**Kick-off: firefighting drone**

Fire brigades need to reach small fires on roofs, slopes and upper floors before a crew can. We will build a multirotor drone that flies to the fire, drops extinguishing balls on it and warns people nearby. We expect to sell 60 a year. It is a premium product: reliability comes before price, but tooling must make sense at that volume.

**Load and flight**
- Standard load: four dry powder balls, 150 mm in diameter and 1.3 kg each. Each hangs by an eye 16 mm wide and 6 mm thick with an 8 mm hole.
- Full payload: 25 kg, shared equally by four drop points that release separately. Nothing may fall if power fails.
- Flight time with the standard load: 0.28 h.
- If one motor stops, it must still come down under control.
- Landing at full payload with 0.5 m/s of sideways drift must not damage it.

**Size and handling**
- At most 42 kg ready to fly with the standard load.
- At most 3.0 m across in flight.
- For transport it must stand inside a 1.3 m circle and be under 1.0 m high.
- The crew prepares it and changes batteries by hand, without tools, on rough ground.

**On board**
- The operator sees ahead and straight down, and can speak or sound a siren to people below. The aircraft must be conspicuous at dusk.
- It works outdoors in rain, smoke and dust.

**Making it**
We have a general machine shop with sheet cutting and assembly. Outside suppliers offer casting, moulding, forming, printing, extrusion, composites, finishing and electronics.

The designer's answer:

**What 25 kg asks of the rotors**

I budget 37.1 kg with four balls. Without the balls' 5.2 kg and with 25 kg instead, take-off mass is 56.9 kg. In hover, six rotors then give 56.9 × 9.81 / 6 = 93 N each. I want about twice that for climb and gusts.

**Six rotors, and how large**

Four rotors make a simpler aircraft, but one stopped motor brings it down. Eight could fit within 3.0 m with 804 mm propellers. They add two motors, two arms and two joints to lock, about 4.4 kg, so I take six.

Propeller size is squeezed from both sides. A 762 mm propeller has 78 % of the area of an 864 mm one, so hover takes about 13 % more power and the flight time is missed. The largest that fits 3.0 m is about 976 mm, but its longer arms fold into a 1.32 m circle with the hinge where I want it. I choose 864 mm with motors 900 mm from the centre. Neighbouring discs clear each other by 36 mm and the span is 2 × (900 + 432) = 2,664 mm.

I estimate 95 N at 2,800 rpm and 214 N at 4,200 rpm for 7.8 N m, to be confirmed on a thrust stand. Hover at full payload needs 7.8 × 93 / 214 = 3.4 N m. The direct-drive outrunner is rated at 4 N m and peaks at 8, so no gearbox is needed. Two 6902 bearings carry its shaft.

**Folding sideways**

Folding the arms down makes a small package, but the lamp at each arm's end would hang 25 mm above the ground. Sideways folding keeps everything at arm height. Each outer arm swings 118 degrees until its tube rests against the next arm's hinge. The farthest point is then about 575 mm from the centre. Spread blades would reach 950 mm, so they fold too.

Peak thrust less the pod's weight is about 197 N, which puts 100 N m on the hinge, 506 mm inboard. Through the 14 mm high knuckle alone that is a couple of 7.1 kN. So the pivot only guides. A union nut with M48 × 2 thread draws the folding half's collar against the fixed half's nose, and the pivot bush floats so that these faces locate the arm. An over-centre latch would be quicker, but it loosens as it wears. A ball plunger clicks between the nut's ribs and stops it backing off. Disc springs and friction washers, about 5 N m by estimate, hold a folded arm where it is put.

The inner tubes are 6061, 38.1 × 1.6 mm. At the root clamp they see 197 N × 0.75 m = 148 N m, or 92 MPa. The outer tubes are bought carbon fibre, cut and drilled, because mass out there costs most when an arm is handled.

**Blades that fold and still hold**

I estimate a pull of 3.2 kN on each blade at peak speed. Glass-filled nylon is moulded round a stainless tang that carries this pull to the pivot. A PTFE-lined liner turns on a 12 mm steel bush at 3,200 / (12 × 8) = 33 MPa. The bush is let into both hub plates, so it works in double shear. The twisted blade suits moulding. Each hand needs 360 a year, so the two moulds pay back slowly.

**Body and legs**

Two 3.04 mm aluminium plates, 48.5 mm apart, clamp the arm roots and form a stiff box. They are laser cut, which needs no tooling. The shell and canopy carry no flight load and are vacuum formed in ASA.

For a drifting landing, the energy is ½ × 56.9 × 0.5² = 7.1 J. If two legs take it all, each absorbs 3.6 J by bending about 40 mm at 179 N square to its axis, which is 179 × 0.593 = 106 N m at its flange. The weight on a leaning leg can add 139 × 0.203 = 28 N m. Screws through a block between the plates share this between both plates. I estimate that the joint holds 140 N m. Legs and skids are 19.05 mm tubes in 7075. Their rungs, tees and plug housings are powder-printed nylon, since each is a clamp of awkward shape in small numbers.

**Letting go of a ball**

An electromagnet is simple but drops its load when power fails. I use a 4.9 mm pin through the ball's eye, moved along its axis by a standard servo. Each point carries 6.25 × 9.81 = 61 N. With friction of 0.3 at eye and guide, the pin needs about 37 N, or 0.66 N m on the 18 mm crank. The servo stalls at 2 N m. A 60-degree swing moves the pin 18 mm in about 0.16 s.

**Power and leads**

Two bought 51.8 V, 15 Ah packs hold 1,554 Wh. Using 80 % at 4.31 kW gives 0.288 h. Packs of 14 Ah would save 0.65 kg, but give only 0.276 h. Each case has 2.3 litres inside its outline, so 777 Wh makes 340 Wh per litre. Bare cells reach about 400, which leaves room for the walls and the protection board. They work in parallel and slide into a cage under the body, behind a door with two hand screws. Each has an anti-spark plug on a rear leg.

Hover at full payload draws about 150 A. A distribution board between the plates feeds six arms and two fused converters. Arm leads run inside the tubes and through the middle of the hinge, with loose turns in the outer tube as slack for folding. Each speed controller hangs under its motor's lid.

**Seeing, speaking and being seen**

A bought gimbal camera hangs under a nose platform and tilts from 25 degrees up to 90 down. An LED beacon stands above it. The horn, with two drivers, stands above the canopy on posts from the hatch below. Its finned aluminium rear cover is the heat sink for the drivers and amplifier, an estimated 58 W at a 40 K rise in the rotors' wash.

**Building and servicing**

Motors, propellers, arms, legs, rack and horn are built as units on the bench. The bottom plate goes into the shell, then the inner arms, leg blocks and top plate. Cage, legs, rack and nose follow. The outer arms are pinned on, and their plungers are set last with the nuts drawn tight. With horn and canopy off, the distribution board is reached under a hatch that carries the avionics. A motor or controller comes off with its lid.

**Check against the brief**

- 25 kg payload: the estimated thrust is enough, 214 N available against 93 N. The nylon rungs that carry the rack are still to be load tested.
- Release: each point has its own servo. Holding the load without power is missed, as only friction then keeps the pin shut. A spring must push each pin shut, and the servo still overcome it; its force and place have to be worked out, and the pin tested under vibration.
- 0.28 h with four balls: not shown yet. 1,554 Wh × 0.8 / 4,310 W = 0.288 h is only 3 % to spare on an estimated power, and the parts still missing from the model add mass. The power must be worked out again with them, then tested in flight; above 4,440 W the packs must grow. At 25 kg, 150 A leaves only about 9.5 minutes.
- One motor stopped: to be tested. With the opposite rotor idled and four balls on board, four carry 91 N each at 3.3 N m, within the continuous rating. At full payload they carry 139 N each at about 5 N m, above it. Heading may be lost. The flight controller is set to keep it level and in place while it turns, and to land at once. From 60 m that takes about 25 s, at 3 m/s and for the last 3 m at 0.5 m/s. A motor must first stand 5 N m for a minute on the bench before 25 kg is flown.
- Drifting landing: up to 134 against an estimated 140 N m with the weight on four legs, so hardly any margin; to be tested. If one skid takes all the weight as well, it is 162 N m and the target is missed. Legs and joints must be made to hold this with a margin, and the load be worked out again for them, as stiffer legs take a harder blow; until then the rotors must still carry part of the weight at touchdown.
- Mass: met at 37.1 kg against 42 kg, an estimate to be weighed.
- Span: met, 2.66 m of 3.0 m. Folded circle: met, about 1.15 m of 1.3 m. Height: met, 846 mm to the horn's top, under 1.0 m.
- No tools: met for blades, door and packs, but missed for the arms, whose nuts a hand can't draw tight enough. About nine turns on each of six nuts is slow, and an arm folds fully only after its neighbour is swung aside.
- Rough ground: not shown. The balls hang 193 mm above level ground, but the tipping angle on a slope has to be worked out and tested.
- View, speech, siren and beacon: fitted; range to be tested.
- Rain, smoke and dust: to be tested. The hinges are not sealed and the motors are open to cooling air.
- Cost: not costed, so it is open whether the tooling makes sense at 60 a year; the moulds and forming tools must be quoted first.

Four more points stay open. Hand tightening can't keep the faces of an arm joint fully closed at peak thrust. On their contact ring, 35 to 45.4 mm across, 100 N m needs 100 / 0.00905 = 11 kN of preload, or about 0.2 × 11 × 48 = 106 N m on the nut. A wider joint or a hand clamp with more leverage has to be worked out, then tested for stiffness and wear. The pack plugs are the only hard isolator, and are reached under the rotors, so a safe change of packs is missed. A motor lock set from the ground, independent of the flight controller, must first block all six speed controllers; its receiver and wiring have to be worked out. It must keep its setting without power or radio link, so that fresh packs can't free it and a lost signal can't stop the motors in flight. The friction washers wear, and their nut must be drawn up in service. The horn's cooling relies on the rotors' wash, so a long siren on the ground would run hotter and could burn a hand. A thermistor in the amplifier's base, which lies on the cover's floor, therefore turns it down from 60 °C, cool enough for a brief touch. In flight on a 30 °C day this leaves 58 × 30 / 40 = 44 W, about 1 dB less; on the ground the siren loses more.

The model below doesn't have the pin springs, the motor lock, the stronger legs and the tighter arm joints yet. No release without them.

design.py (build123d, millimetres) builds the pieces and their assembly, and ends with product, the parts list, where each made piece names the folder of its shop programs. Its other words: bodies: what moves as one, the first standing still; joins: how the copies of a body hold; joints: a tree, each at 0 in the pose drawn; stops: copies that meet at the end of a range; loops: pins that close a linkage; couples: gears, screws, belts and cables; followers: pushed along until they touch; cables: drawn only; order: each copy with the way it comes from, and how far; show: about six seconds of the product at work; yearly: how many are made in a year; spec: the ratings, loads, sizes and flows of such a product; drives: what moves each axis; tools: tool points with their payload; balances: it walks, flies, swims or balances; tolerances: datums, sizes and fits that matter, by piece. Part 1 of 5:

FILE: design.py
"""Hexarotor firefighting drone: six folding arms, horn, beacon, gimbal camera and four extinguishing balls. The nose points to -y."""

import math

from build123d import *


UP = (Align.CENTER, Align.CENTER, Align.MIN)
DOWN = (Align.CENTER, Align.CENTER, Align.MAX)
CLEAR = {2.2: 2.6, 3: 3.4, 4: 4.5}  # clearance holes
PITCH = {3: 0.5, 4: 0.7, 5: 0.8, 6: 1}
PILOT = {2.2: 1.7, 2.9: 2.3}  # for thread-forming screws in nylon
LEAD_IN = 0.5
DOWEL_GRIP = 0.02  # dowel holes are reamed so much under size
SQUEEZED = 0.85  # flat rubber, as fitted


def corners(x, y):
    return [(-x, -y), (x, -y), (x, y), (-x, y)]


def polar(radius, angle):
    return radius * math.cos(math.radians(angle)), radius * math.sin(math.radians(angle))


def on_arms(points):
    """Points given along and across an arm, on all six arms."""
    return [polar(math.hypot(x, y), a + math.degrees(math.atan2(y, x))) for a in ARM_ANGLES for x, y in points]


# ---- Layout
ARM_Z = 600
ARM_ANGLES = [0, 60, 120, 180, 240, 300]
MOTOR_R = 900
ROTOR_POSE = [88, 85, 86, 86, 90, 95]  # hub to arm
TUBE_D = 38.1
BONDED_D = 38.3  # sockets leave a glue line of 0.1

# ---- Body: z from the arm plane
BODY_PLAN = [(42, -164), (122, -118), (138, -62), (163, -31)]  # one quarter
BODY_CORNER_R = 14
SKIN, SHELL_FLOOR = 2, 2.1
PLATE_T = 3.04
SPACER_POST_L, WASHER_T = 48, 0.5
ROOT_H = (SPACER_POST_L + WASHER_T) / 2
PLATE_TOP = ROOT_H + PLATE_T
PLATE_INSET = 11
SHELL_RINGS = [(-PLATE_TOP - SHELL_FLOOR, -6.5), (-2, -2.1), (36, 0)]  # z, offset from the plan
SHELL_EDGE_R = 4
SHELL_FLANGE = 14
SHELL_TAB_R = 7
ARM_HOLE_D = 48  # it squeezes the arm's rubber collar by a fifth
SWITCH_AT, SWITCH_WAY, SWITCH_HOLE, SWITCH_SEAL_T = (-128.95, -89.2, 13), (*polar(1, 196), -0.055), 7.2, 1
ROOT_CLAMP_X = [110, 144]
ROOT_CLAMP_W, ROOT_CLAMP_T, ROOT_CLAMP_GAP, ROOT_BOLT_Y, ROOT_WAIST = 58, 12, 0.6, 24, 31
ROOT_BOLTS = on_arms([(x, y) for x in ROOT_CLAMP_X for y in (-ROOT_BOLT_Y, ROOT_BOLT_Y)])
ROOT_PEG_X = ROOT_CLAMP_X[0]
ROOT_PEGS = on_arms([(ROOT_PEG_X, 0)])
END_POSTS, SIDE_POSTS = corners(40, 143), corners(120, 64)
SHELL_SCREWS = corners(132, 42)
HORN_POSTS = [(x, y - 30) for x, y in corners(16, 50)]
CANOPY_POST_L, HORN_POST_L, HORN_POST_HOLE = 30, 52, 9.5
LEAD_HOLES, LEAD_HOLE_D, GROMMET_WALL, GROMMET_LIP = [*corners(114, 40), (0, -130)], 18, 2, 1.5
AERIAL_AT = (-108, -97)
PDB_SIDE, PDB_CORNER, PDB_T, PDB_POST_L, PDB_HOLES, PDB_HOLE_D = 136, 22, 2, 10, corners(53, 52), 3.2
PDB_OUTLET_R, PDB_OUTLET_PITCH, PDB_FUSED, PDB_TAP = 31, 10.9, (60, 20), (0, -56)  # plugs
PDB_INLET_X, PDB_INLET_Y = 57, (-20, -39)  # M6 terminals of 250 A for the packs' ring lugs, each under a silicone boot
TERMINAL_ROWS, TERMINAL_PITCH, TERMINAL_HOLE = 5, 2.54, 1.475  # the plated holes that their pins are pressed into
HATCH_FLATS, HATCH_OPENING, HATCH_NOTCH_D = 200, 180, 12  # it carries the avionics; under it a hand reaches the board's plugs
HATCH_SCREWS = [*corners(95, 42), (0, -108), (0, 108)]
HATCH_WINDOWS, HATCH_WINDOW_D, HATCH_TOP = corners(48, 58), 30, PLATE_TOP + PLATE_T
KEY_HOLE_D = 8  # over the screws between the plates
MODULE_SIZE, MODULE_EARS = (44, 62, 20), 72  # radio and converters
MODULES = {"Data link": (0, 60), "Payload converter": (72, 0), "Avionics converter": (-72, 0)}
MODULE_SCREWS = [(x, y + s * MODULE_EARS / 2) for x, y in MODULES.values() for s in (-1, 1)]
CONTROLLER_SIZE, CONTROLLER_AT = (46, 76, 24), (0, -30)
FOAM_T = 3

# ---- Canopy
CANOPY_RINGS = [(12, 4), (112, -1.5)]  # z, offset from the plan
CANOPY_HEM, CANOPY_CHIN, CANOPY_EDGE_R = 32, (48, 68), 4.5  # the skirt drops between these x at the nose
CANOPY_CREASE, CANOPY_WALL, CANOPY_SKIRT, CANOPY_LAND = 6, 1.7, 0.92, 1.15  # skirt and screw lands, as shares of the wall
CANOPY_PAD = PLATE_TOP + CANOPY_POST_L + CANOPY_LAND * CANOPY_WALL
CANOPY_DECK = 79
PLINTH, PLINTH_Y, PLINTH_DRAFT, PLINTH_EDGE_R = (54, 134), -30, 30, 3.5
# The horn's two leads leave the canopy, on a raised land, and enter the horn through M16 x 1.5 glands
HORN_LEAD_AT, HORN_LEAD_D, HORN_LEAD_PITCH, GLAND_LAND_D = (0, 60), 4, 5, 30
GLAND_D, GLAND_PITCH, GLAND_THREAD_L, GLAND_FLATS, GLAND_H, GLAND_SEAL, GLAND_NUT_H = 16, 1.5, 8, 19, 22, (20, 16, 1.5), 3
# y, then across: height of the deck, its half width, x and z of the ridge, x and z of the ridge's foot, z at x = 180
CANOPY_ROWS = [(0, 77, 36, 90, 97, 146, 50, 31), (35, 77, 36, 92, 95, 134, 53, 34), (69, 77, 36, 94, 87, 112, 57, 41), (95, 75, 38, 96, 76, 112, 57, 47),
               (120, 66, 46, 99, 60, 116, 55, 48), (145, 57, 56, 100, 54, 118, 52, 46), (175, 48, 60, 100, 46, 120, 44, 40)]

# ---- Arm hinge: x from the pivot, along the arm
HINGE_R, PIVOT_Y, FOLD = 394, -28, 118  # folded, each tube lies against the next arm's hinge
INNER_TUBE_FROM, INNER_TUBE_WALL = 100, 1.6
COLLAR_FROM, COLLAR_L, COLLAR_D, COLLAR_BORE, COLLAR_LEAD = 153, 19, 49.6, TUBE_D - 1, (1.5, 4)
HINGE_FROM, HINGE_SEAT, HINGE_NOSE, HINGE_D, HINGE_BORE = -67, -11, 28, 44.5, 30
LOCK_THREAD, LOCK_PITCH, LOCK_TURNS = 48, 2, 10  # M48 x 2
HINGE_MOUTH = 2.5  # the leads run over this chamfer
RIVET_X, RIVET_HOLE = [-56, -27], 3.3
RIVET_WAYS = [(0, 0, 1), (0, 1, 0), (0, -1, 0), (0, 0, -1)]
HINGE_DENT = (18, 7, 1.2)  # between the upper rivets
YOKE_TO, YOKE_H, YOKE_RING_D, YOKE_LUG_R, YOKE_LUG_Y, YOKE_BAR_Y, YOKE_BAR_H = 8, 52, 51, 8, -37.5, 30, 42
YOKE_DENT, YOKE_DENT_AT = (8, 8, 2), (1.5, -15.5)
YOKE_SCREW_X, YOKE_SCREW_Z, YOKE_SPOT_Y, YOKE_SPOT_D = 2, 15, 14.5, 6.35
YOKE_GROOVES, YOKE_GROOVE_W, YOKE_GROOVE_DEPTH = [-20, -13, 13, 20], 3.4, 2
YOKE_POCKET_DEPTH, YOKE_POCKET_R = 0.8, 2.5
BAR_POCKETS, BAR_POCKET = [(YOKE_SCREW_X, z) for z in (-5.5, 5.5)], (6.5, 9)  # x, z: between its screws
LUG_POCKETS, LUG_POCKET = [(y - 26, z) for y, z in corners(4.2, 6.5)], (6.5, 11)  # y, z: in the lug's back
KNUCKLE_H, KNUCKLE_R, KNUCKLE_GAP, KNUCKLE_INNER_Y, KNUCKLE_HEEL, KNUCKLE_FLANK = 14, 7, 14.3, -13, 6, 125
FORK_FLOOR = -KNUCKLE_R - 0.6
NOTCH_FROM, NOTCH_R = -8, 3.5
# The 1/4 inch bush floats 0.2 each way on the pin, so that the butt faces alone locate a locked arm
PIN_D, PIN_L, BUSH_D, BUSH_BORE, BUSH_L = 6, 50, 7.94, 6.39, 12.7
# Disc springs under the pin's head press the knuckle between two keyed washers with 1800 N; their 5 N m keep a folded arm where it is put.
# The pin's shoulder seats on nothing: its lock nut is drawn one turn past finger tight, and further as the washers wear
FRICTION_T, FRICTION_R, FRICTION_BORE = 1.2, 6.8, 6.2
DISC_STACK, DISC_ROOM_D, DISC_ROOM_DEPTH = (12.5, 6.2, 8.8), 12.7, 9.5
FORK_Z = (-KNUCKLE_H / 2 - FRICTION_T, KNUCKLE_H / 2 + FRICTION_T + 0.2)
PRESSER_D, PRESSER_BORE, PRESSER_L = 10, PIN_D + 0.03, YOKE_H / 2 - DISC_STACK[2] - KNUCKLE_H / 2 - FRICTION_T
PRESSER_R = PRESSER_D / 2 - 0.025
PRESSER_OUT = [(PRESSER_R - 0.3, 0), (PRESSER_R, 0.3), (PRESSER_R, PRESSER_L - 0.3), (PRESSER_R - 0.3, PRESSER_L)]
SOCKET_D, SOCKET_SEAT, SOCKET_TO, SOCKET_COLLAR_D, SOCKET_COLLAR_TO, SOCKET_BORE = 42.5, 34, 81, 45.4, 36, 22
SOCKET_RIVET_X, SOCKET_RIVET_WAYS, SOCKET_RIVET_HEAD, SOCKET_RIVET_SUNK = 62, RIVET_WAYS[:3], 6, 0.25  # they clock the tube and back its bond
SLEEVE_FROM, SLEEVE_TO, SLEEVE_D, SLEEVE_ROOT_D, SLEEVE_RIBS, SLEEVE_RIBS_TO, SLEEVE_THREAD_TO = 10.5, 80, 53.5, 51.5, 30, 54, 31
SLEEVE_RINGS, SLEEVE_RING_W, SLEEVE_BAND_X, SLEEVE_BAND_D = [22, 29, 36, 43, 50], 1.1, 72, 49
# A ball plunger in the yoke clicks between the sleeve's ribs in the last third of a turn, and keeps it from backing off.
# It is screwed in last, against a 0.25 feeler gauge on the tightened sleeve
PLUNGER_R, PLUNGER_ANGLE, PLUNGER_NOSE, PLUNGER_L, PLUNGER_BALL, PLUNGER_STROKE = 26.9, 1.5 * 360 / SLEEVE_RIBS, SLEEVE_FROM - 0.25, 12, 3, 0.9
PLUNGER_AT = polar(PLUNGER_R, PLUNGER_ANGLE)
PLUNGER_OUT = PLUNGER_STROKE - PLUNGER_BALL / 2  # the ball's centre from the nose, when it is free
PLUNGER_SET = SLEEVE_FROM - PLUNGER_NOSE - math.sqrt((PLUNGER_BALL / 2) ** 2 - (PLUNGER_R - SLEEVE_ROOT_D / 2) ** 2)  # and between two ribs
KEEPER_X, KEEPER_W, KEEPER_GROOVE_W, KEEPER_GROOVE_D, KEEPER_D = 73.5, 1, 1.1, 41.5, 43.7  # the ring that keeps the sleeve captive
KEEPER_ROOM_D = SOCKET_D + KEEPER_D - KEEPER_GROOVE_D + 0.5  # it passes the ring spread over the socket
LOCK_TRAVEL = LOCK_PITCH * LOCK_TURNS
OUTER_TUBE_WALL, OUTER_TUBE_TO = 1.5, 26  # its end, from the rotor's axis

HINGE_OUT = [(HINGE_D / 2 - LEAD_IN, HINGE_FROM), (HINGE_D / 2, HINGE_FROM + LEAD_IN), (HINGE_D / 2, YOKE_TO), (LOCK_THREAD / 2, YOKE_TO),
             (LOCK_THREAD / 2, HINGE_NOSE - 1.3), (LOCK_THREAD / 2 - 1.3, HINGE_NOSE)]
HINGE_IN = [(BONDED_D / 2 + LEAD_IN, HINGE_FROM), (BONDED_D / 2, HINGE_FROM + LEAD_IN), (BONDED_D / 2, HINGE_SEAT), (HINGE_BORE / 2, HINGE_SEAT),
            (HINGE_BORE / 2, HINGE_NOSE - HINGE_MOUTH), (HINGE_BORE / 2 + HINGE_MOUTH, HINGE_NOSE)]
SOCKET_BLANK_D, HEEL_X = 72, polar(KNUCKLE_R, KNUCKLE_FLANK - 180)[0] + polar(KNUCKLE_HEEL, KNUCKLE_FLANK - 90)[0]
SOCKET_OUT = [(SOCKET_BLANK_D / 2, -KNUCKLE_R - 1), (SOCKET_BLANK_D / 2, HEEL_X), (SOCKET_COLLAR_D / 2, HEEL_X), (SOCKET_COLLAR_D / 2, SOCKET_COLLAR_TO),
              (SOCKET_D / 2, SOCKET_COLLAR_TO), (SOCKET_D / 2, SOCKET_TO - LEAD_IN), (SOCKET_D / 2 - LEAD_IN, SOCKET_TO)]
SOCKET_IN = [(SOCKET_BORE / 2, -KNUCKLE_R - 1), (SOCKET_BORE / 2, SOCKET_SEAT), (BONDED_D / 2, SOCKET_SEAT), (BONDED_D / 2, SOCKET_TO - LEAD_IN), (BONDED_D / 2 + LEAD_IN, SOCKET_TO)]
SLEEVE_OUT = [(SLEEVE_D / 2 + 0.3, SLEEVE_FROM), (SLEEVE_D / 2 + 0.3, SLEEVE_RIBS_TO), (SLEEVE_BAND_D / 2, SLEEVE_BAND_X), (SLEEVE_BAND_D / 2, SLEEVE_TO - LEAD_IN),
              (SLEEVE_BAND_D / 2 - LEAD_IN, SLEEVE_TO)]
LOCK_CORE = LOCK_THREAD - 1.08 * LOCK_PITCH
SLEEVE_IN = [(LOCK_THREAD / 2, SLEEVE_FROM), (LOCK_THREAD / 2, SLEEVE_THREAD_TO), (LOCK_CORE / 2, SLEEVE_THREAD_TO), (LOCK_CORE / 2, SOCKET_COLLAR_TO),
             (SOCKET_D / 2 + 0.07, SOCKET_COLLAR_TO), (SOCKET_D / 2 + 0.07, KEEPER_X - LOCK_TRAVEL), (KEEPER_ROOM_D / 2, KEEPER_X - LOCK_TRAVEL), (KEEPER_ROOM_D / 2, SLEEVE_TO)]
COLLAR_OUT = [(COLLAR_D / 2 - COLLAR_LEAD[0], 0), (COLLAR_D / 2, COLLAR_LEAD[1]), (COLLAR_D / 2, COLLAR_L)]
COLLAR_IN = [(COLLAR_BORE / 2, 0), (COLLAR_BORE / 2, COLLAR_L)]
INNER_TUBE_L = HINGE_R + HINGE_SEAT - INNER_TUBE_FROM
OUTER_TUBE_L = MOTOR_R + OUTER_TUBE_TO - HINGE_R - SOCKET_SEAT

# ---- Pod: x from the rotor's axis, z from the tube's
POD_FROM, POD_TO, POD_D, POD_SADDLE_W, POD_SADDLE_Z = -45, 44, 44.5, 36, 21
POD_LUG_W, POD_LUG_Z, POD_LUG_X, POD_LUG_SLOPE, POD_SLIT = 14, -34, (-28, 30), 12, 2
POD_SLOTS, POD_SLOT_W, POD_SLOT_H = [-26, 20], 7, 22
PINCH_X, PINCH_Z = [-7, 21], -27
TWIST_X, SIGHT_X, LENS_SCREW_X = -12, 4, 35
TRAY_SCREWS = [(x - 3, y) for x, y in corners(35, 13)]
POD_LEAD_X, POD_LEAD_D, POD_GROMMET_Z, POD_GROMMET_WALL = 8, 16, 14.7, 1.5  # one grommet lines tube, clamp and tray
TRAY_FROM, TRAY_W, TRAY_H, TRAY_WALL, TRAY_R, TRAY_BOSS_R = -90, 58, 15, 2.5, 3, 4
TRAY_FLUTES, TRAY_FLUTE_PITCH, TRAY_FLUTE, TRAY_FLUTE_ANGLE = 29, 4, (13, 1.6, 0.6), 55
LID_SCREWS = [(x, y) for x in (-62, 38) for y in (-25.5, 25.5)]
LID_Z, LID_T = POD_SADDLE_Z + TRAY_H, 6
HUMP_FROM, HUMP_W, HUMP_H, HUMP_CHAMFER, HUMP_FACE_R = TRAY_FROM + 1, 46, 11, 2, 55  # its face is hollowed round the motor
HUMP_ROOM, HUMP_ROOM_R = (28, HUMP_W - 2 * TRAY_WALL, 15), 4.2
HUMP_ROOM_X = HUMP_FROM + TRAY_WALL + HUMP_ROOM[0] / 2
# The phase leads enter the hump's face through a rubber comb, and loop down to the controller's bullet sockets in the tray
PHASE_D, PHASE_PITCH, PHASE_NOTCH_W, PHASE_NOTCH_H, PHASE_NOTCH_R = 3.6, 5.2, 17.4, 13, 2.5
COMB_X, COMB_W, COMB_T = HUMP_ROOM_X + HUMP_ROOM[0] / 2, PHASE_NOTCH_W + 0.6, 6
DRAIN_X, DRAIN_D = -80, 2.5
ESC_FROM, ESC_TO, ESC_W, ESC_H = -85, -26, 40, 10
ESC_BAY_TO, ESC_BAY_W, ESC_PHASE_PITCH = -54, 20, 6.5  # the phases' plugs lie in a bay between its capacitors
ESC_CAPACITORS, ESC_CAPACITOR = [(x + HUMP_ROOM_X, y) for x, y in corners(6, 15)], (9.5, 14)
ESC_SCREWS, ESC_SCREW_SEAT = [(-40, -14), (-40, 14)], 5
ESC_POWER, ESC_SIGNAL, ESC_SOCKET_Z, ESC_SOCKET_DEPTH = (4.5, 5.5), (12.5, 5, 3), -6, 6  # y and size of its bullet sockets, and of the keyed ones for signal and lamp
MOTOR_Z = LID_Z + LID_T
MOTOR_BOLTS, MOTOR_TAP = corners(17, 17), 9  # M4 on a 48 circle

# ---- Motor: z from its foot
BEARING_BORE, BEARING_D, BEARING_W, BEARING_RING_D, BEARING_Z = 15, 28, 7, 19.2, [4.4, 24]  # 6902
# The lower bearing slides into its seat; a wave washer sets its preload, and retaining compound then keeps it from creeping round
SLIP_SEAT_D, PRESS_SEAT_D, PRELOAD_WASHER = 28.03, 27.99, (27.6, 23, 1.4)
MOTOR_PILOT_D, MOTOR_PILOT_H, MOTOR_PILOT_BORE, MOTOR_WELL = 27.96, BEARING_Z[0] - PRELOAD_WASHER[2], 22, 4
BASE_INLET = (24, 7)  # four, in the foot, let the cooling air into the windows
BASE_D, STATOR_SEAT_D, TOWER_D, TOWER_H, BASE_WINDOW_D, BASE_SPOKE_W = 69, 66, 35, 33, 61, 11
STATOR_D, STATOR_Z, STATOR_H, STATOR_SLOTS, WINDING_END = 92, 10, 16, 36, 3
MAGNETS, AIR_GAP = 42, 0.5
BELL_D, RING_BORE, RING_Z, RING_H = 101, 98, 10, 22
BELL_RIM, BELL_TOP, BELL_FLAT_D, BELL_ROOF, BELL_HUB, BELL_ROOM_D = 40, 43, 40, 37.5, 34.5, 94
BELL_VENTS, BELL_VENT_R, BELL_VENT_D, BELL_VENT_H = 16, 44.5, 16, 4.5  # over the spigot, which is whole all round
SHAFT_SEAT_D, SHAFT_HEAD_D, SHAFT_HEAD_H, SHAFT_END, SHAFT_TAP = 17, 20, 3, BEARING_Z[0] + 0.5, 12
THRUST_WASHER = (18, 6.4, 1.6)
HUB_BOLTS = corners(10, 10)  # M4 on a 28 circle
STATOR_TOP, RING_TOP, BEARING_TOP = STATOR_Z + STATOR_H, RING_Z + RING_H, BEARING_Z[1] + BEARING_W
BASE_OUT = [(BASE_D / 2 - LEAD_IN, 0), (BASE_D / 2, LEAD_IN), (BASE_D / 2, STATOR_Z), (STATOR_SEAT_D / 2 - 0.03, STATOR_Z), (STATOR_SEAT_D / 2 - 0.03, STATOR_TOP - LEAD_IN),
            (STATOR_SEAT_D / 2 - 0.03 - LEAD_IN, STATOR_TOP), (TOWER_D / 2, STATOR_TOP), (TOWER_D / 2, TOWER_H)]
BASE_IN = [(SLIP_SEAT_D / 2 + LEAD_IN, 0), (SLIP_SEAT_D / 2, LEAD_IN), (SLIP_SEAT_D / 2, BEARING_Z[1] - 1.5), (PRESS_SEAT_D / 2, BEARING_Z[1] - 1), (PRESS_SEAT_D / 2, BEARING_TOP),
           (12.5, BEARING_TOP), (12.5, TOWER_H)]
BELL_OUT = [(RING_BORE / 2 - 0.03 - LEAD_IN, STATOR_TOP + 0.3), (RING_BORE / 2 - 0.03, STATOR_TOP + 0.3 + LEAD_IN), (RING_BORE / 2 - 0.03, RING_TOP), (BELL_D / 2, RING_TOP),
            (BELL_D / 2, BELL_RIM - LEAD_IN), (BELL_D / 2 - LEAD_IN, BELL_RIM), (BELL_FLAT_D / 2, BELL_TOP)]
BELL_IN = [(BELL_ROOM_D / 2, STATOR_TOP + 0.3), (BELL_ROOM_D / 2, BELL_HUB), (SHAFT_SEAT_D / 2, BELL_HUB), (SHAFT_SEAT_D / 2, BELL_TOP - LEAD_IN), (SHAFT_SEAT_D / 2 + LEAD_IN, BELL_TOP)]
RING_OUT = [(BELL_D / 2, RING_Z), (BELL_D / 2, RING_TOP)]
RING_IN = [(RING_BORE / 2, RING_Z), (RING_BORE / 2, RING_TOP - 0.3), (RING_BORE / 2 + 0.3, RING_TOP)]
SHAFT_OUT = [(BEARING_BORE / 2 - LEAD_IN, SHAFT_END), (BEARING_BORE / 2, SHAFT_END + LEAD_IN), (BEARING_BORE / 2, BEARING_TOP), (SHAFT_SEAT_D / 2 + 0.02, BEARING_TOP),
             (SHAFT_SEAT_D / 2 + 0.02, BELL_TOP), (SHAFT_HEAD_D / 2 - 0.02, BELL_TOP), (SHAFT_HEAD_D / 2 - 0.02, BELL_TOP + SHAFT_HEAD_H - LEAD_IN),
             (SHAFT_HEAD_D / 2 - 0.02 - LEAD_IN, BELL_TOP + SHAFT_HEAD_H)]
SPACER_L = BEARING_Z[1] - BEARING_Z[0] - BEARING_W
SPACER_D, SPACER_BORE = 18, 15.1  # the thrust screw clamps it between the inner rings
SPACER_OUT = [(SPACER_D / 2 - 0.2, 0), (SPACER_D / 2, 0.2), (SPACER_D / 2, SPACER_L - 0.2), (SPACER_D / 2 - 0.2, SPACER_L)]
SPACER_IN = [(SPACER_BORE / 2, 0), (SPACER_BORE / 2, SPACER_L)]

# ---- Propeller: z from the bell's top
HUB_L, HUB_W, HUB_T, BLADE_X, BLADE_SWING = 98, 28, 9, 35, 102
BLADE_WASHER, BLADE_ROOT_T, BLADE_EYE_D, BLADE_PAD, BLADE_DRAFT = (27, 12.2, 1), 8, 28, (24, 20), 2  # the root's pad: the centre and width of its round end
TANG_T, TANG_EYE_D, TANG_W, TANG_TO, TANG_END_R = 1.9, 25, 21, 40, 6  # the steel tang that the blade is moulded round
TANG_KEYS, TANG_KEY_D = [(x, y) for x in (13, 20, 27, 34) for y in (-5.5, 5.5)] + [(x, 0) for x in (16.5, 30.5)], 4  # the nylon is keyed through these
TANG_PROPS, TANG_PROP_D = [(-9.8, 0), (23.5, 0)], 2.5  # where the mould holds it
BLADE_LINER = (14, 12.03, BLADE_ROOT_T)  # a PTFE-lined bronze bush, pressed through root and tang, which are reamed as one: 33 MPa at the peak pull
BLADE_BUSH_D, BLADE_BUSH_BORE, BLADE_BUSH_SEAT, BLADE_BUSH_CAP_SEAT = 12, 5.3, 2, 3  # let into plate and cap, it carries the blade's pull in double shear
BLADE_FLOAT, WAVE_WASHER = 0.5, (21, 16, 1.5)  # as fitted, in a recess of the cap; the float stays between 0.1 and 0.8, with the nylon dry or damp
BLADE_Z = HUB_T + BLADE_WASHER[2] + BLADE_ROOT_T / 2
CAP_Z = HUB_T + 2 * BLADE_WASHER[2] + BLADE_ROOT_T + BLADE_FLOAT
CAP_T, CAP_CHAMFER, CAP_RIB, CAP_BLOCK, CAP_WAIST, CAP_WAIST_R = 5.3, 2, (54, 12, 2.7), (36, 5), (28.4, 12), 3.2  # the hub's screws stand in the waist
WAVE_RECESS = (WAVE_WASHER[0] + 0.5, WAVE_WASHER[2] - BLADE_FLOAT)
BLADE_BUSH_L = CAP_Z - HUB_T + BLADE_BUSH_SEAT + BLADE_BUSH_CAP_SEAT
BLADE_BUSH_R = BLADE_BUSH_D / 2 - 0.015
BLADE_BUSH_OUT = [(BLADE_BUSH_R - 0.3, 0), (BLADE_BUSH_R, 0.3), (BLADE_BUSH_R, BLADE_BUSH_L - 0.3), (BLADE_BUSH_R - 0.3, BLADE_BUSH_L)]
# The aerofoil's control points: share of the chord, upper and lower side as shares of the thickness, arch as a share of the chord (4 % camber)
AEROFOIL = [(0, 0, 0, 0), (0.01, 0.55, -0.45, 0.001), (0.25, 0.95, -0.55, 0.047), (0.62, 0.52, -0.32, 0.061), (0.99, 0.26, -0.24, 0.001), (1, 0, 0, 0)]
# radius, leading edge, trailing edge, pitch angle, thickness: 34 x 11 inch
BLADE_ROWS = [(37, 13, 13, 0, 6.6), (50, 13.5, 13.5, 0, 6.6), (65, 16, 17, 1, 6.1), (80, 20.5, 24.5, 4.5, 5), (100, 24, 32, 11.5, 4.8), (125, 26.5, 38, 16, 4.6),
              (150, 28, 41, 17, 4.5), (175, 27, 38, 15, 4.3), (205, 26, 34.5, 12.5, 4.1), (250, 24.5, 29, 10.5, 3.8), (300, 22.5, 24.5, 8.5, 3.4),
              (350, 20.5, 21, 7.5, 3), (395, 17, 17, 6.5, 2.6), (418, 14, 12.5, 6, 2.2), (432, 9.5, 7.5, 6, 1.8)]

# ---- Navigation light: x from the pod clamp's end
LENS_SPIGOT_D, LENS_SPIGOT_L, LENS_FLANGE_T, LENS_DOME_D, LENS_L, LENS_BORE, LENS_LEDGE = 37.8, 15, 2.5, 40, 25, 33.4, 1.6
LENS_RIBS, LENS_FIN = 12, (17, 36, 13)  # the fin's width, drop and length
LENS_RING = [(13.6, 20), (13.3, 23), (12.3, 23), (12, 20)]  # radius and x: round the dome's crown
LAMP_D, LAMP_T, LAMP_LEAD_Y = 33, 1.6, 9

# ---- Landing gear: z along the leg from its top, x outward
LEG_D, LEG_WALL, LEG_X, LEG_Y, LEG_LEAN = 19.05, 1.6, 111, 64, 20
SKID_Z, SKID_L = 15, 492
LEG_RUN = (ARM_Z - PLATE_TOP - SKID_Z) / math.cos(math.radians(LEG_LEAN))
LEG_SOCKET_D, LEG_SOCKET_L, LEG_SEAT, LEG_BOLT_AT = 24, 52, 18, 38
# Four screws draw each socket's flange up to a block between the plates, so that both plates carry the leg's moment, up to 140 N m
LEG_FLANGE_W, LEG_FLANGE_IN, LEG_FLANGE_Z, LEG_FLANGE_R, LEG_FLANGE_BLEND, LEG_FLANGE_BLANK_D = 26, 18, (-6, 7), 5, 1.5, 41
LEG_BLOCK, LEG_BLOCK_X, LEG_BLOCK_BORE, LEG_BLOCK_SCREWS, LEG_SCREW_DEPTH = (22.225, 25.4, 2 * ROOT_H), -4, 12, corners(7, 8), 12
LEG_BLOCKS = corners(LEG_X + LEG_BLOCK_X, LEG_Y)
LEG_SCREWS = [(x + u, y + v) for x, y in LEG_BLOCKS for u, v in LEG_BLOCK_SCREWS]
HATCH_NOTCHES = corners(*[middle + off for middle, off in zip(LEG_BLOCKS[2], LEG_BLOCK_SCREWS[0])])  # round the innermost screws' heads
LEG_SOCKET_OUT = [(LEG_SOCKET_D / 2 - 1, -LEG_SOCKET_L), (LEG_SOCKET_D / 2, 1 - LEG_SOCKET_L), (LEG_SOCKET_D / 2, LEG_FLANGE_Z[0] - LEG_FLANGE_BLEND),
                  (LEG_FLANGE_W / 2, LEG_FLANGE_Z[0]), *[(LEG_FLANGE_BLANK_D / 2, z) for z in LEG_FLANGE_Z]]
LEG_SOCKET_IN = [(LEG_D / 2 + 0.05 + LEAD_IN, -LEG_SOCKET_L), (LEG_D / 2 + 0.05, LEAD_IN - LEG_SOCKET_L), (LEG_D / 2 + 0.05, -LEG_SEAT), (0, -LEG_SEAT), (0, LEG_FLANGE_Z[1])]
FITTING_D, FITTING_SLIT, FITTING_W = 25, 1.2, 11
RUNG_AT, RUNG_SLEEVE_H, RUNG_H, RUNG_SCREW_Y, RUNG_WINDOWS = (152, 450), 28, 18, 46, [-22, 0, 22]
RUNG_LUG_X, RUNG_LUG_T = -23, 10
TEE_L, TEE_H, TEE_SEAT, TEE_SCREW = 44, 36, 11.5, (17, 18)
TEE_BOLT_Z, TEE_BOSS_D, TEE_BOSS_L = 27, 9, 28  # a bolt through tee and leg takes the pull of a landing on one end of the skid
LEG_L = LEG_RUN - LEG_SEAT - TEE_SEAT
SKID_CAP_D, SKID_CAP_L, SKID_CAP_DEPTH, SKID_CAP_GROOVES = 30, 54, 48, [24, 34, 44]
PLUG_AT, PLUG_BOX, PLUG_X, PLUG_SIZE, PLUG_SCREW_X = 104, (46, 40, 54), 22, (16, 32), -17
PLUG_PLAY, PLUG_Y = 0.6, (-22, 8, 38)  # the socket's back, the mating face, the plug's back

# ---- Battery cage and rack
CAGE_POSTS, POST_W, POST_L, POST_SCREW_Z, POST_SCREW_STAGGER = corners(86, 102), 12.7, 165, [22, 106, 138], 8
POST_TAP = 11
END_SCREW_Z = [POST_SCREW_Z[0] + POST_SCREW_STAGGER, POST_SCREW_Z[-1] - POST_SCREW_STAGGER]
PANEL_T, PANEL_H, RACK_T = 1.52, 158, 3.04
PANEL_ROWS, SLOT_L, SLOT_ANGLE, END_SLOTS, DOOR_NOTCH = [44, 114], 66, 60, (7, 18, 8), (110, 12)
DOOR_SCREW_Z, DOOR_SCREW_HOLE, DOOR_SCREW_REACH, DOOR_INSERT = PANEL_H / 2, 6.35, 7, (6, 4, 8)  # two captive screws, in steel inserts
CAGE_X, CAGE_Y = CAGE_POSTS[2][0] + POST_W / 2, CAGE_POSTS[2][1] + POST_W / 2
FLOOR_Z = ARM_Z - PLATE_TOP - POST_L
FLOOR_WINDOWS, FLOOR_WINDOW = corners(38, 48), (48, 68)
BATTERY_SIZE, BATTERY_X, PAD_SIZE = (73.5, 213, 155), 36.75, (140, 9, 3)
BATTERY_GRIP, BATTERY_BAR = (56, 90, 28), (14, 10)  # a recess with a handle across it, toward the door
# Nylon rails and guides ride on soft foam strips, which give 2.5 more on each side and above for a pack that is large or swollen
HOLD_DOWN_SIZE, HOLD_DOWN_RAMP = (12, 130, 6.5), (20, 4)
POST_PAD_SIZE, POST_PAD_RAMP = (POST_W, 140, 2.65), (6, 1.8)
CUSHION = (130, 12, 3.5)  # as fitted
RACK_Y = LEG_Y + FITTING_D / 2 + RACK_T / 2
RACK_OUTLINE = [(110, 368), (153, 404), (153, 433), (130, 433), (120, 404)]  # one half: x, z
SERVO_X, SERVO_Z, CRANK_R, CRANK_SWING = 41, 385, 18, 60
SERVO_CASE, SERVO_EARS, SERVO_EAR_T, SERVO_UP, SERVO_DOWN, SERVO_MID = (40.4, 20), 54.5, 2.5, 10, 26.7, -10.1  # standard servo
SERVO_HOLES = [(SERVO_MID + x, y) for x, y in corners(24.75, 5)]
SPLINE_D, SPLINE_FROM, SPLINE_TO = 5.9, 11.6, 15.4  # 25 teeth
SERVO_ARM_Z, SERVO_ARM_T = 12, 4.5
BALL_X, BALL_OFFSET, BALL_D, BALL_Z = 98, 16, 150, 268
EYE_D, EYE_BORE, EYE_T = 16, 8, 6
LATCH_Z, LATCH_D, LATCH_L, LATCH_TAPER, LATCH_DOWEL, LATCH_DOWEL_AT, LATCH_FORK = 368, 5, 44, 3, (2, 5), 3, (6.2, 1.6)
LINK_L, LINK_W, LINK_T, LINK_EYE_D, CRANK_PIN = 18, 5.4, 1.21, 8, (4, 6)  # a link lies in the pin's fork and drives it along its axis
CRANK_DROP, CRANK_LEAD = polar(CRANK_R, CRANK_SWING / 2)
LINK_SLOPE = math.degrees(math.asin((SERVO_Z - CRANK_DROP - LATCH_Z) / LINK_L))
LATCH_X, LATCH_THROW = SERVO_X + CRANK_LEAD + polar(LINK_L, LINK_SLOPE)[0], 2 * CRANK_LEAD
LATCH_R, LATCH_TIP = LATCH_D / 2 - 0.05, LATCH_L - LATCH_DOWEL_AT
LATCH_OUT = [(LATCH_R - 0.3, -LATCH_DOWEL_AT), (LATCH_R, 0.3 - LATCH_DOWEL_AT), (LATCH_R, LATCH_TIP - LATCH_TAPER), (LATCH_R - 1.2, LATCH_TIP)]
GUIDE_X, GUIDE_Z, GUIDE_T, GUIDE_FLANGE = (-26, 14), (-7, 15, 32), 24.5, 7  # from the ball's eye
GUIDE_THROAT, GUIDE_FLARE, GUIDE_ROOF, GUIDE_ROOF_R = 7.4, 30, 12, 3.2  # the slot flares both ways, so that a leaning eye falls free
GUIDE_AXIS, STOP_DOWEL = BALL_OFFSET - RACK_T / 2, (3, 26)
STOP_DOWELS = [polar((EYE_D + STOP_DOWEL[0]) / 2, a) for a in (45, 135)]  # pushed up between these two, the eye is centred on the pin
GUIDE_SCREWS = [(-18, 25), (4, 25)]
LEG_TOP = Pos(LEG_X, 0, ARM_Z - PLATE_TOP) * Rot(0, -LEG_LEAN, 0)
RACK_BOLT = (LEG_TOP * Pos(RUNG_LUG_X, 0, -RUNG_AT[0])).position
RACK_TAPS = [(s * (SERVO_X + x), y) for s in (-1, 1) for x, y in SERVO_HOLES] + [(s * (BALL_X + x), LATCH_Z + z - SERVO_Z) for s in (-1, 1) for x, z in GUIDE_SCREWS]

# ---- Horn: z from its axis
HORN_Z, HORN_WALL = 777, 2.5
HORN_ROWS = [(-132, 120, 69), (-116, 107, 62.5), (-92, 93, 55.5), (-60, 83, 50), (-20, 77, 46), (25, 75, 44)]  # y, half width, half height
HORN_BACK, HORN_BAFFLE_Y, DRIVER_X, DRIVER_D, DRIVER_L, DRIVER_EAR = HORN_ROWS[-1][0], -5, 33, 56, 32, 34  # drivers
THROAT_TO, PLUG_TIP, PLUG_MOUTH, PLUG_TIP_D, PLUG_MOUTH_D, PLUG_WALL, BADGE_D = -88, -112, -22, 35, 57, 2, 25
COVER_SCREWS, COVER_BOSS_D, COVER_SCREW_SEAT, COVER_SCREW_ROOM = [(0, -37), (68, 0), (0, 37), (-68, 0)], 11, 5, 6.5
COVER_L, COVER_EDGE_R, GASKET_T, GASKET_HOLE = 24, 12, 5, 4
# The cover is the heat sink: the amplifier is screwed to its floor, and the drivers' backs lie on its pedestals through soft pads.
# In the rotors' wash its fins shed the siren's 58 W at a rise of 40 K
COVER_ROOM, COVER_ROOM_R, COVER_PEDESTAL_X, THERMAL_PAD = 10.5, 2.5, 41, (31, 3)
COVER_SLOT_W, COVER_SLOT_DEPTH, COVER_SLOT_PITCH, COVER_SLOT_TOP = 4.8, 11, 7, 24
COVER_SLOTS = [(k * COVER_SLOT_PITCH, -7 if k > 5 else -50) for k in range(-7, 8) if k]  # x and lower end: two stop short of the gland
AMPLIFIER_SIZE, AMPLIFIER_EARS, AMPLIFIER_TAP = (34, 44, 11), 52, 6
AMPLIFIER_SCREWS = [(0, -AMPLIFIER_EARS / 2), (0, AMPLIFIER_EARS / 2)]
COVER_LEAD_AT, COVER_GLAND_SEAT, COVER_GLAND_ROOM = (51, -23), 20, 23
KEEL_W, KEEL_Y, KEEL_SCREWS, KEEL_SCREW_Z = 14, (-60, 0), [-48, -12], 23  # z over the bracket's foot
BRACKET_Z = HATCH_TOP + HORN_POST_L
KEEL_Z = ARM_Z + BRACKET_Z - HORN_Z
BRACKET_SIZE, BRACKET_H, BRACKET_CHEEK, KEEL_PLAY, KEEL_HEAD_HOLE = (44, 124, 8), 31, 6, 0.5, 7.5
PLINTH_SEAL = (48, 128, 4.5)  # foam, squeezed by a third

# ---- Nose
NOSE_Y, NOSE_POSTS, NOSE_POST_L = -250, [(x, y - 131) for x, y in corners(20, 12)], 30
NOSE_Z = ARM_Z - PLATE_TOP - NOSE_POST_L
PLATFORM_D, PLATFORM_W, PLATFORM_ROOT, PLATFORM_T = 126, 56, -112, 4.76
PLATFORM_LEAD_Y, PLATFORM_LEAD_D, PLATFORM_WINDOW_D = 92, 12, 30
BEACON_W, BEACON_H, BEACON_SCREWS = 146, 16, corners(38, 38)
DOME_W, DOME_TOP_W, DOME_H, DOME_CROWN, DOME_WALL, DOME_SCREW_R = 130, 122, 56, 9, 1.5, 69.5
REFLECTOR_W, REFLECTOR_H, REFLECTOR_CUP_D, REFLECTOR_CUP_DEPTH, STROBE_D = 106, 52, 38, 16, 12
STROBE_DRIVER_SIZE = (40, 30, 12)
GIMBAL_SCREWS = corners(24, 24)
CAMERA_Y, CAMERA_Z, CAMERA_D, CAMERA_W = -260, 454, 78, 62
YAW_Z, ROLL_Y, GIMBAL_GAP, GIMBAL_HUB_D = 507.5, -196, 0.5, 42
MAST_R, MAST_D, MAST_FOOT, MAST_L, PUCK_D, PUCK_H = 233, 12.7, 23, 81, 66, 18
MAST_WALL, MAST_SCREW_Z, TIE_R, MAST_LEAD_D = 1, -28, [186, 208], 3
MAST_LEAD_Y = -(TUBE_D + MAST_LEAD_D) / 2
MAST_TIE_Z, PUCK_SEAM_D, PUCK_GLAND = [42, 74], 44, (29, -36)  # the gland's radius and angle
CAMERA_PORT, CAMERA_SEAM_X, CAMERA_SEAM = (-28, -19, 19), 23, (0.8, 0.6)

# ---- The holes of the two body plates
BOTTOM_HOLES = [(ROOT_BOLTS + ROOT_PEGS + LEG_SCREWS + CAGE_POSTS + NOSE_POSTS, CLEAR[4]), (END_POSTS + PDB_HOLES, CLEAR[3]), ([AERIAL_AT], 6.4),
                (LEAD_HOLES, LEAD_HOLE_D)]
BOTTOM_TAPS = SHELL_SCREWS
TOP_HOLES = [(ROOT_BOLTS + LEG_SCREWS, CLEAR[4]), (END_POSTS, CLEAR[3]), (NOSE_POSTS, KEY_HOLE_D)]
TOP_TAPS = SIDE_POSTS + HATCH_SCREWS


# ---- Sketches that several pieces share
def half_section(outside, inside=None, axis="Z"):
    """Half the section of a turned piece, from its (radius, length) points."""
    points = [*outside, *reversed(inside or [(0, outside[0][1]), (0, outside[-1][1])])]
    with BuildSketch(Plane.XZ) as section:
        with BuildLine():
            Polyline(*[(r, z) if axis == "Z" else (z, r) for r, z in points], close=True)
        make_face()
    return section.sketch


def clamp_bore(d, length):
    """About z, with a lead-in at both ends."""
    r, end = d / 2, length / 2
    with BuildPart() as bore:
        revolve(half_section([(r + 2 * LEAD_IN, -end), (r, 2 * LEAD_IN - end), (r, end - 2 * LEAD_IN), (r + 2 * LEAD_IN, end)]), Axis.Z)
    return bore.part


def body_plan(grow, z=0):
    front = [(-x, y) for x, y in reversed(BODY_PLAN)] + BODY_PLAN
    with BuildSketch(Plane.XY.offset(z)) as plan:
        Polygon(*front, *[(-x, -y) for x, y in front], align=None)
        fillet(plan.vertices(), BODY_CORNER_R)
        if grow:
            offset(amount=grow)
    return plan.sketch


def octagon(width, z=0):
    with BuildSketch(Plane.XY.offset(z)) as plan:
        RegularPolygon(width / 2, 8, major_radius=False, rotation=22.5)
        fillet(plan.vertices(), 0.36 * width)
    return plan.sketch


def cropped_square(side, corner):
    with BuildSketch() as plan:
        Rectangle(side, side)
        chamfer(plan.vertices(), corner)
    return plan.sketch


def hexagon(flats, corner_r):
    """Its flats face the arms."""
    with BuildSketch() as plan:
        RegularPolygon(flats / 2, 6, major_radius=False, rotation=30)
        fillet(plan.vertices(), corner_r)
    return plan.sketch


def oval(y, half_width, half_height, grow=0):
    with BuildSketch(Plane.XZ.offset(-y)) as section:
        RectangleRounded(2 * (half_width + grow), 2 * (half_height + grow), 0.93 * half_height + grow)
    return section.sketch


def seat(at, out):
    """A place whose z points out of the work."""
    return Location(Plane(origin=at, z_dir=out))


# ---- Body
def make_bottom_plate():
    with BuildPart() as plate:
        extrude(body_plan(-PLATE_INSET), PLATE_T)
        for places, d in BOTTOM_HOLES + [(BOTTOM_TAPS, 3)]:
            with Locations(*places):
                Hole(d / 2)
    return plate.part


def make_board_hatch():
    with BuildPart() as hatch:
        extrude(hexagon(HATCH_FLATS, 8), -PLATE_T)
        for places, d in ((HATCH_SCREWS, CLEAR[3]), (HORN_POSTS, CLEAR[4]), (HATCH_WINDOWS, HATCH_WINDOW_D), (MODULE_SCREWS, 3), (HATCH_NOTCHES, HATCH_NOTCH_D)):
            with Locations(*places):
                Hole(d / 2)
    return hatch.part


def make_top_plate():
    with BuildPart() as plate:
        extrude(body_plan(-PLATE_INSET), PLATE_T)
        extrude(hexagon(HATCH_OPENING, 16), PLATE_T, mode=Mode.SUBTRACT)
        for places, d in TOP_HOLES + [(TOP_TAPS, 3)]:
            with Locations(*places):
                Hole(d / 2)
    return plate.part


def make_root_clamp():
    """One half, lying on z = 0; x from the body's centre, along the tube. Its waist carries the shear between the two ribs."""
    inner, outer = ROOT_CLAMP_X
    middle, length = (inner + outer) / 2, outer - inner + ROOT_CLAMP_T
    with BuildPart() as clamp:
        with BuildSketch():
            with Locations((middle, 0)):
                Rectangle(length, ROOT_CLAMP_W)
            with Locations(*[(middle, s * (ROOT_WAIST + ROOT_CLAMP_W) / 2) for s in (-1, 1)]):
                RectangleRounded(outer - inner - ROOT_CLAMP_T, ROOT_CLAMP_W, 6, mode=Mode.SUBTRACT)
        extrude(amount=ROOT_H - ROOT_CLAMP_GAP / 2)
        with Locations((middle, 0, ROOT_H)):
            Cylinder(TUBE_D / 2, length, rotation=(0, 90, 0), mode=Mode.SUBTRACT)
        with Locations(*[(x, s * ROOT_BOLT_Y) for x in ROOT_CLAMP_X for s in (-1, 1)]):
            Hole(CLEAR[4] / 2)
        with Locations((ROOT_PEG_X, 0)):
            Hole(2)  # M4 for the peg that keeps the tube from turning
    return clamp.part


def shell_form(inset, higher=0):
    """The shell as a solid, inset from its outside, and carried on above its rim."""
    with BuildPart() as form:
        (low, grow), (waist, grow1), (rim, grow2) = SHELL_RINGS
        loft([body_plan(grow - inset, low + inset * SHELL_FLOOR / SKIN), body_plan(grow1 - inset, waist),
              body_plan(grow2 - inset + higher * (grow2 - grow1) / (rim - waist), rim + higher)], ruled=True)
        fillet(form.edges().group_by(Axis.Z)[0], SHELL_EDGE_R - inset)
    return form.part


def shell_opening():
    with BuildSketch() as opening:
        add(body_plan(-SHELL_FLANGE + 0.5))
        with Locations(*corners(LEG_X - 1, LEG_Y)):
            Circle(LEG_SOCKET_D / 2 + 4)
        for x, y in END_POSTS + SHELL_SCREWS:
            with Locations((x, y)):
                SlotCenterPoint((0.05 * x, 0.05 * y), (0, 0), 2 * SHELL_TAB_R, mode=Mode.SUBTRACT)
        offset(amount=-2)
        offset(amount=2)
    return opening.sketch


def make_body_shell():
    with BuildPart() as shell:
        add(shell_form(0))
        add(shell_form(SKIN), mode=Mode.SUBTRACT)
        extrude(Pos(0, 0, SHELL_RINGS[0][0]) * shell_opening(), SKIN + 0.5, mode=Mode.SUBTRACT)
        with Locations(*[(x, y, -PLATE_TOP) for x, y in END_POSTS + SHELL_SCREWS]):
            Hole(CLEAR[3] / 2 + 0.3, SHELL_FLOOR)
        with Locations(*[seat((*polar(COLLAR_FROM, a), 0), (*polar(1, a), 0)) for a in ARM_ANGLES]):
            Cylinder(ARM_HOLE_D / 2, COLLAR_L, align=UP, mode=Mode.SUBTRACT)
        with Locations(seat(SWITCH_AT, SWITCH_WAY)):
            Cylinder(SWITCH_HOLE / 2, 4 * SKIN, mode=Mode.SUBTRACT)
    return shell.part

def canopy_section(y, row, inset):
    """Across the canopy at y: deck, valley, ridge and flank, with soft creases."""
    deck, deck_x, ridge_x, ridge_z, foot_x, foot_z, edge_z = row
    half = [(deck_x, deck), (ridge_x, ridge_z), (foot_x, foot_z), (180, edge_z)]
    line = [Vector(-x, z) for x, z in reversed(half)] + [Vector(x, z) for x, z in half]
    ways = [(b - a).normalized() for a, b in zip(line, line[1:])]
    inward = [Vector(w.Y, -w.X) for w in ways]
    line = [p + (a + b) * inset / (1 + a.dot(b)) for p, a, b in zip(line, [inward[0], *inward], [*inward, inward[-1]])]
    with BuildSketch(Plane.XZ.offset(-y)) as section:
        with BuildLine():
            last = line[0]
            for crease, before, after in zip(line[1:], ways, ways[1:]):
                run = CANOPY_CREASE + 1.6 * inset * before.cross(after).Z / (1 + before.dot(after))  # keeps the wall even
                Line(last, crease - before * run)
                last = crease + after * run
                Bezier(crease - before * run, crease, last)
            Polyline(last, line[-1], (line[-1].X, -20), (line[0].X, -20), line[0])
        make_face()
    return section.sketch


def plinth(inset):
    """The horn stands on it."""
    with BuildPart() as form:
        for drop in (12, inset):
            grow = drop * math.tan(math.radians(PLINTH_DRAFT)) - inset / math.cos(math.radians(PLINTH_DRAFT))
            with BuildSketch(Plane.XY.offset(CANOPY_DECK - drop)):
                with Locations((0, PLINTH_Y)):
                    RectangleRounded(PLINTH[0] + 2 * grow, PLINTH[1] + 2 * grow, 8 + grow)
        loft()
        fillet(form.edges().group_by(Axis.Z)[-1], PLINTH_EDGE_R - inset)
    return form.part


def gland_land(inset):
    """It stands above the water that runs along the deck."""
    radius = GLAND_LAND_D / 2 - inset * math.tan(math.radians(22.5))
    with BuildPart() as land:
        with Locations((*HORN_LEAD_AT, CANOPY_DECK - inset)):
            Cone(radius + 7, radius, 7, align=DOWN)
        fillet(land.edges().group_by(Axis.Z)[-1], CANOPY_EDGE_R - inset)
    return land.part


def canopy_form(inset, lower=0):
    """The canopy as a solid, inset from its outside, and carried on below its skirt."""
    rows = [(-y, row) for y, *row in reversed(CANOPY_ROWS[1:])] + [(y, row) for y, *row in CANOPY_ROWS]
    (z0, grow0), (z1, grow1) = CANOPY_RINGS
    with BuildPart() as form:
        loft([body_plan(grow0 + lower * (grow0 - grow1) / (z1 - z0) - CANOPY_SKIRT * inset, z0 - lower), body_plan(grow1 - CANOPY_SKIRT * inset, z1)], ruled=True)
        loft([canopy_section(y, row, inset) for y, row in rows], mode=Mode.INTERSECT)
        skirt = [f for f in form.faces() if f.bounding_box().min.Z < z0]
        rim = [e for f in skirt for e in f.edges() if e.bounding_box().min.Z > CANOPY_HEM]
        fillet(rim, CANOPY_EDGE_R - inset)
        add(plinth(inset))
        with Locations(*[(x, y, CANOPY_PAD - CANOPY_LAND * inset) for x, y in END_POSTS + SIDE_POSTS]):
            Cone(11 - inset / 3, 5 - inset / 3, 7, align=DOWN)  # lands for the screws
        add(gland_land(inset))
    return form.part


def make_canopy():
    with BuildPart() as canopy:
        add(canopy_form(0))
        add(canopy_form(CANOPY_WALL, 1), mode=Mode.SUBTRACT)
        with BuildSketch(Plane.XZ) as hem:
            low, (x0, x1) = CANOPY_RINGS[0][0], CANOPY_CHIN
            for s in (-1, 1):
                Polygon(*[(s * x, z) for x, z in [(x0, 0), (200, 0), (200, CANOPY_HEM), (x1, CANOPY_HEM), (x0, low)]][::s], align=None)
            fillet([v for v in hem.vertices() if abs(v.X) == x1], 4.8)
        extrude(amount=200, mode=Mode.SUBTRACT)
        Box(400, 200, CANOPY_HEM, align=(Align.CENTER, Align.MIN, Align.MIN), mode=Mode.SUBTRACT)
        for places, d in ((END_POSTS + SIDE_POSTS, CLEAR[3] + 0.6), (HORN_POSTS, HORN_POST_HOLE), ([HORN_LEAD_AT], GLAND_D + 0.5)):
            with Locations(*places):
                Hole(d / 2)
    return canopy.part


def make_distribution_board():
    with BuildPart() as board:
        extrude(cropped_square(PDB_SIDE, PDB_CORNER), PDB_T)
        with Locations(*PDB_HOLES):
            Hole(PDB_HOLE_D / 2)
        with Locations(*[(s * PDB_INLET_X, y) for s in (-1, 1) for y in PDB_INLET_Y]):
            with GridLocations(TERMINAL_PITCH, TERMINAL_PITCH, TERMINAL_ROWS, TERMINAL_ROWS):
                Hole(TERMINAL_HOLE / 2)
    return board.part


# ---- Arms
def rivet_seats(shift=0):
    return [seat(Vector(x + shift, 0, 0) + Vector(way) * HINGE_D / 2, way) for x in RIVET_X for way in RIVET_WAYS]


def socket_rivet_seats(shift=0):
    return [seat(Vector(SOCKET_RIVET_X + shift, 0, 0) + Vector(way) * SOCKET_D / 2, way) for way in SOCKET_RIVET_WAYS]


def make_inner_tube():
    with BuildPart() as tube:
        with BuildSketch(Plane.YZ):
            Circle(TUBE_D / 2)
            Circle(TUBE_D / 2 - INNER_TUBE_WALL, mode=Mode.SUBTRACT)
        extrude(amount=INNER_TUBE_L)
        with Locations(*rivet_seats(HINGE_R - INNER_TUBE_FROM)):
            Cylinder(RIVET_HOLE / 2, 8, align=DOWN, mode=Mode.SUBTRACT)
        with Locations((ROOT_PEG_X - INNER_TUBE_FROM, 0, 0)):
            Cylinder(2.1, TUBE_D, align=DOWN, mode=Mode.SUBTRACT)
    return tube.part


def make_arm_collar():
    """It seals the tube in the shell."""
    with BuildPart() as collar:
        revolve(half_section(COLLAR_OUT, COLLAR_IN, "X"), Axis.X)
        fillet(collar.faces().sort_by(Axis.X)[-1].outer_wire().edges(), 2.5)
    return collar.part


def make_hinge_body():
    with BuildPart() as body:
        revolve(half_section(HINGE_OUT, HINGE_IN, "X"), Axis.X)
        with BuildSketch(Plane.XZ):  # the knuckle lies in this notch
            with Locations((NOTCH_FROM, 0)):
                RectangleRounded(50, KNUCKLE_GAP, NOTCH_R, align=(Align.MIN, Align.CENTER))
        extrude(amount=LOCK_THREAD, mode=Mode.SUBTRACT)
        with Locations(*rivet_seats()):
            Cylinder(RIVET_HOLE / 2, 8, align=DOWN, mode=Mode.SUBTRACT)
        with Locations(*[seat((YOKE_SCREW_X, YOKE_SPOT_Y, s * YOKE_SCREW_Z), (0, 1, 0)) for s in (-1, 1)]):
            Cylinder(YOKE_SPOT_D / 2, 12, align=UP, mode=Mode.SUBTRACT)
            Cylinder(1.5, 6, align=DOWN, mode=Mode.SUBTRACT)
        with BuildSketch(Plane.XY.offset(HINGE_D / 2 - HINGE_DENT[2])):
            with Locations((sum(RIVET_X) / 2, 0)):
                SlotOverall(*HINGE_DENT[:2])
        extrude(amount=2 * HINGE_DENT[2], mode=Mode.SUBTRACT)
    return body.part


def yoke_outline():
    with BuildSketch(Plane.YZ.offset(HINGE_SEAT)) as outline:
        Circle(YOKE_RING_D / 2)
        Rectangle(-YOKE_LUG_Y, YOKE_H, align=(Align.MAX, Align.CENTER))
        Polygon((0, -YOKE_H / 2), (YOKE_BAR_Y, -YOKE_BAR_H / 2), (YOKE_BAR_Y, YOKE_BAR_H / 2), (0, YOKE_H / 2), align=None)
        fillet(outline.vertices().group_by(Axis.X)[-1], 3)
        Circle(HINGE_D / 2 + 0.03, mode=Mode.SUBTRACT)
    return outline.sketch


def yoke_plan():
    """The lug is a gusset, which thins to a band on the far side."""
    with BuildSketch() as plan:
        Polygon((HINGE_SEAT, YOKE_LUG_Y), (YOKE_TO, YOKE_LUG_Y), (YOKE_TO, YOKE_BAR_Y), (-4, YOKE_BAR_Y), (-4, 0), (HINGE_SEAT, -15), align=None)
        fillet(plan.vertices().group_by(Axis.Y)[0].sort_by(Axis.X)[-1], YOKE_LUG_R)
        fillet(plan.vertices().group_by(Axis.Y)[0].sort_by(Axis.X)[0], 3)
        fillet(plan.vertices().filter_by_position(Axis.Y, -1, 1), 20)
    return plan.sketch


def make_hinge_yoke():
    with BuildPart() as yoke:
        extrude(yoke_outline(), YOKE_TO - HINGE_SEAT, dir=(1, 0, 0))
        extrude(yoke_plan(), YOKE_H, both=True, mode=Mode.INTERSECT)
        with Locations((FORK_FLOOR, 0, FORK_Z[0])):  # the fork
            Box(30, 50, FORK_Z[1] - FORK_Z[0], align=(Align.MIN, Align.MAX, Align.MIN), mode=Mode.SUBTRACT)
        with BuildSketch(Plane.XY.offset(YOKE_H / 2)):
            with Locations(YOKE_DENT_AT):
                RectangleRounded(*YOKE_DENT[:2], 2.5)
        extrude(amount=-YOKE_DENT[2], mode=Mode.SUBTRACT)
        with Locations(*[(0, YOKE_LUG_Y + YOKE_GROOVE_DEPTH, z) for z in YOKE_GROOVES]):
            Box(40, 5, YOKE_GROOVE_W, align=(Align.CENTER, Align.MAX, Align.CENTER), mode=Mode.SUBTRACT)
        with Locations((0, PIVOT_Y, YOKE_H / 2)):
            for d, depth in ((DISC_ROOM_D, DISC_ROOM_DEPTH), (PRESSER_D, YOKE_H / 2)):
                Cylinder(d / 2, depth, align=DOWN, mode=Mode.SUBTRACT)
            Hole(PIN_D / 2)
        for face, places, size in ((Plane.XZ.offset(-YOKE_BAR_Y), BAR_POCKETS, BAR_POCKET), (Plane.YZ.offset(HINGE_SEAT), LUG_POCKETS, LUG_POCKET)):
            with BuildSketch(face):
                with Locations(*places):
                    RectangleRounded(*size, YOKE_POCKET_R)
            extrude(amount=YOKE_POCKET_DEPTH, mode=Mode.SUBTRACT)
        with Locations(seat((0, *PLUNGER_AT), (1, 0, 0))):
            Hole(2.5)
        with Locations(*[seat((YOKE_SCREW_X, 0, s * YOKE_SCREW_Z), (0, 1, 0)) for s in (-1, 1)]):
            Cylinder(CLEAR[3] / 2, YOKE_BAR_Y, align=UP, mode=Mode.SUBTRACT)
    return yoke.part


def make_friction_washer():
    """Its straight edge lies on the fork's floor, so that it can't turn."""
    with BuildPart() as washer:
        with BuildSketch() as outline:
            Rectangle(-FORK_FLOOR - 0.1, 2 * FRICTION_R, align=(Align.MAX, Align.CENTER))
            fillet(outline.vertices().group_by(Axis.X)[0], 1)
            Circle(FRICTION_R)
        extrude(amount=FRICTION_T)
        Hole(FRICTION_BORE / 2)
    return washer.part


def make_pressure_sleeve():
    with BuildPart() as sleeve:
        revolve(half_section(PRESSER_OUT), Axis.Z)
        Hole(PRESSER_BORE / 2)
    return sleeve.part
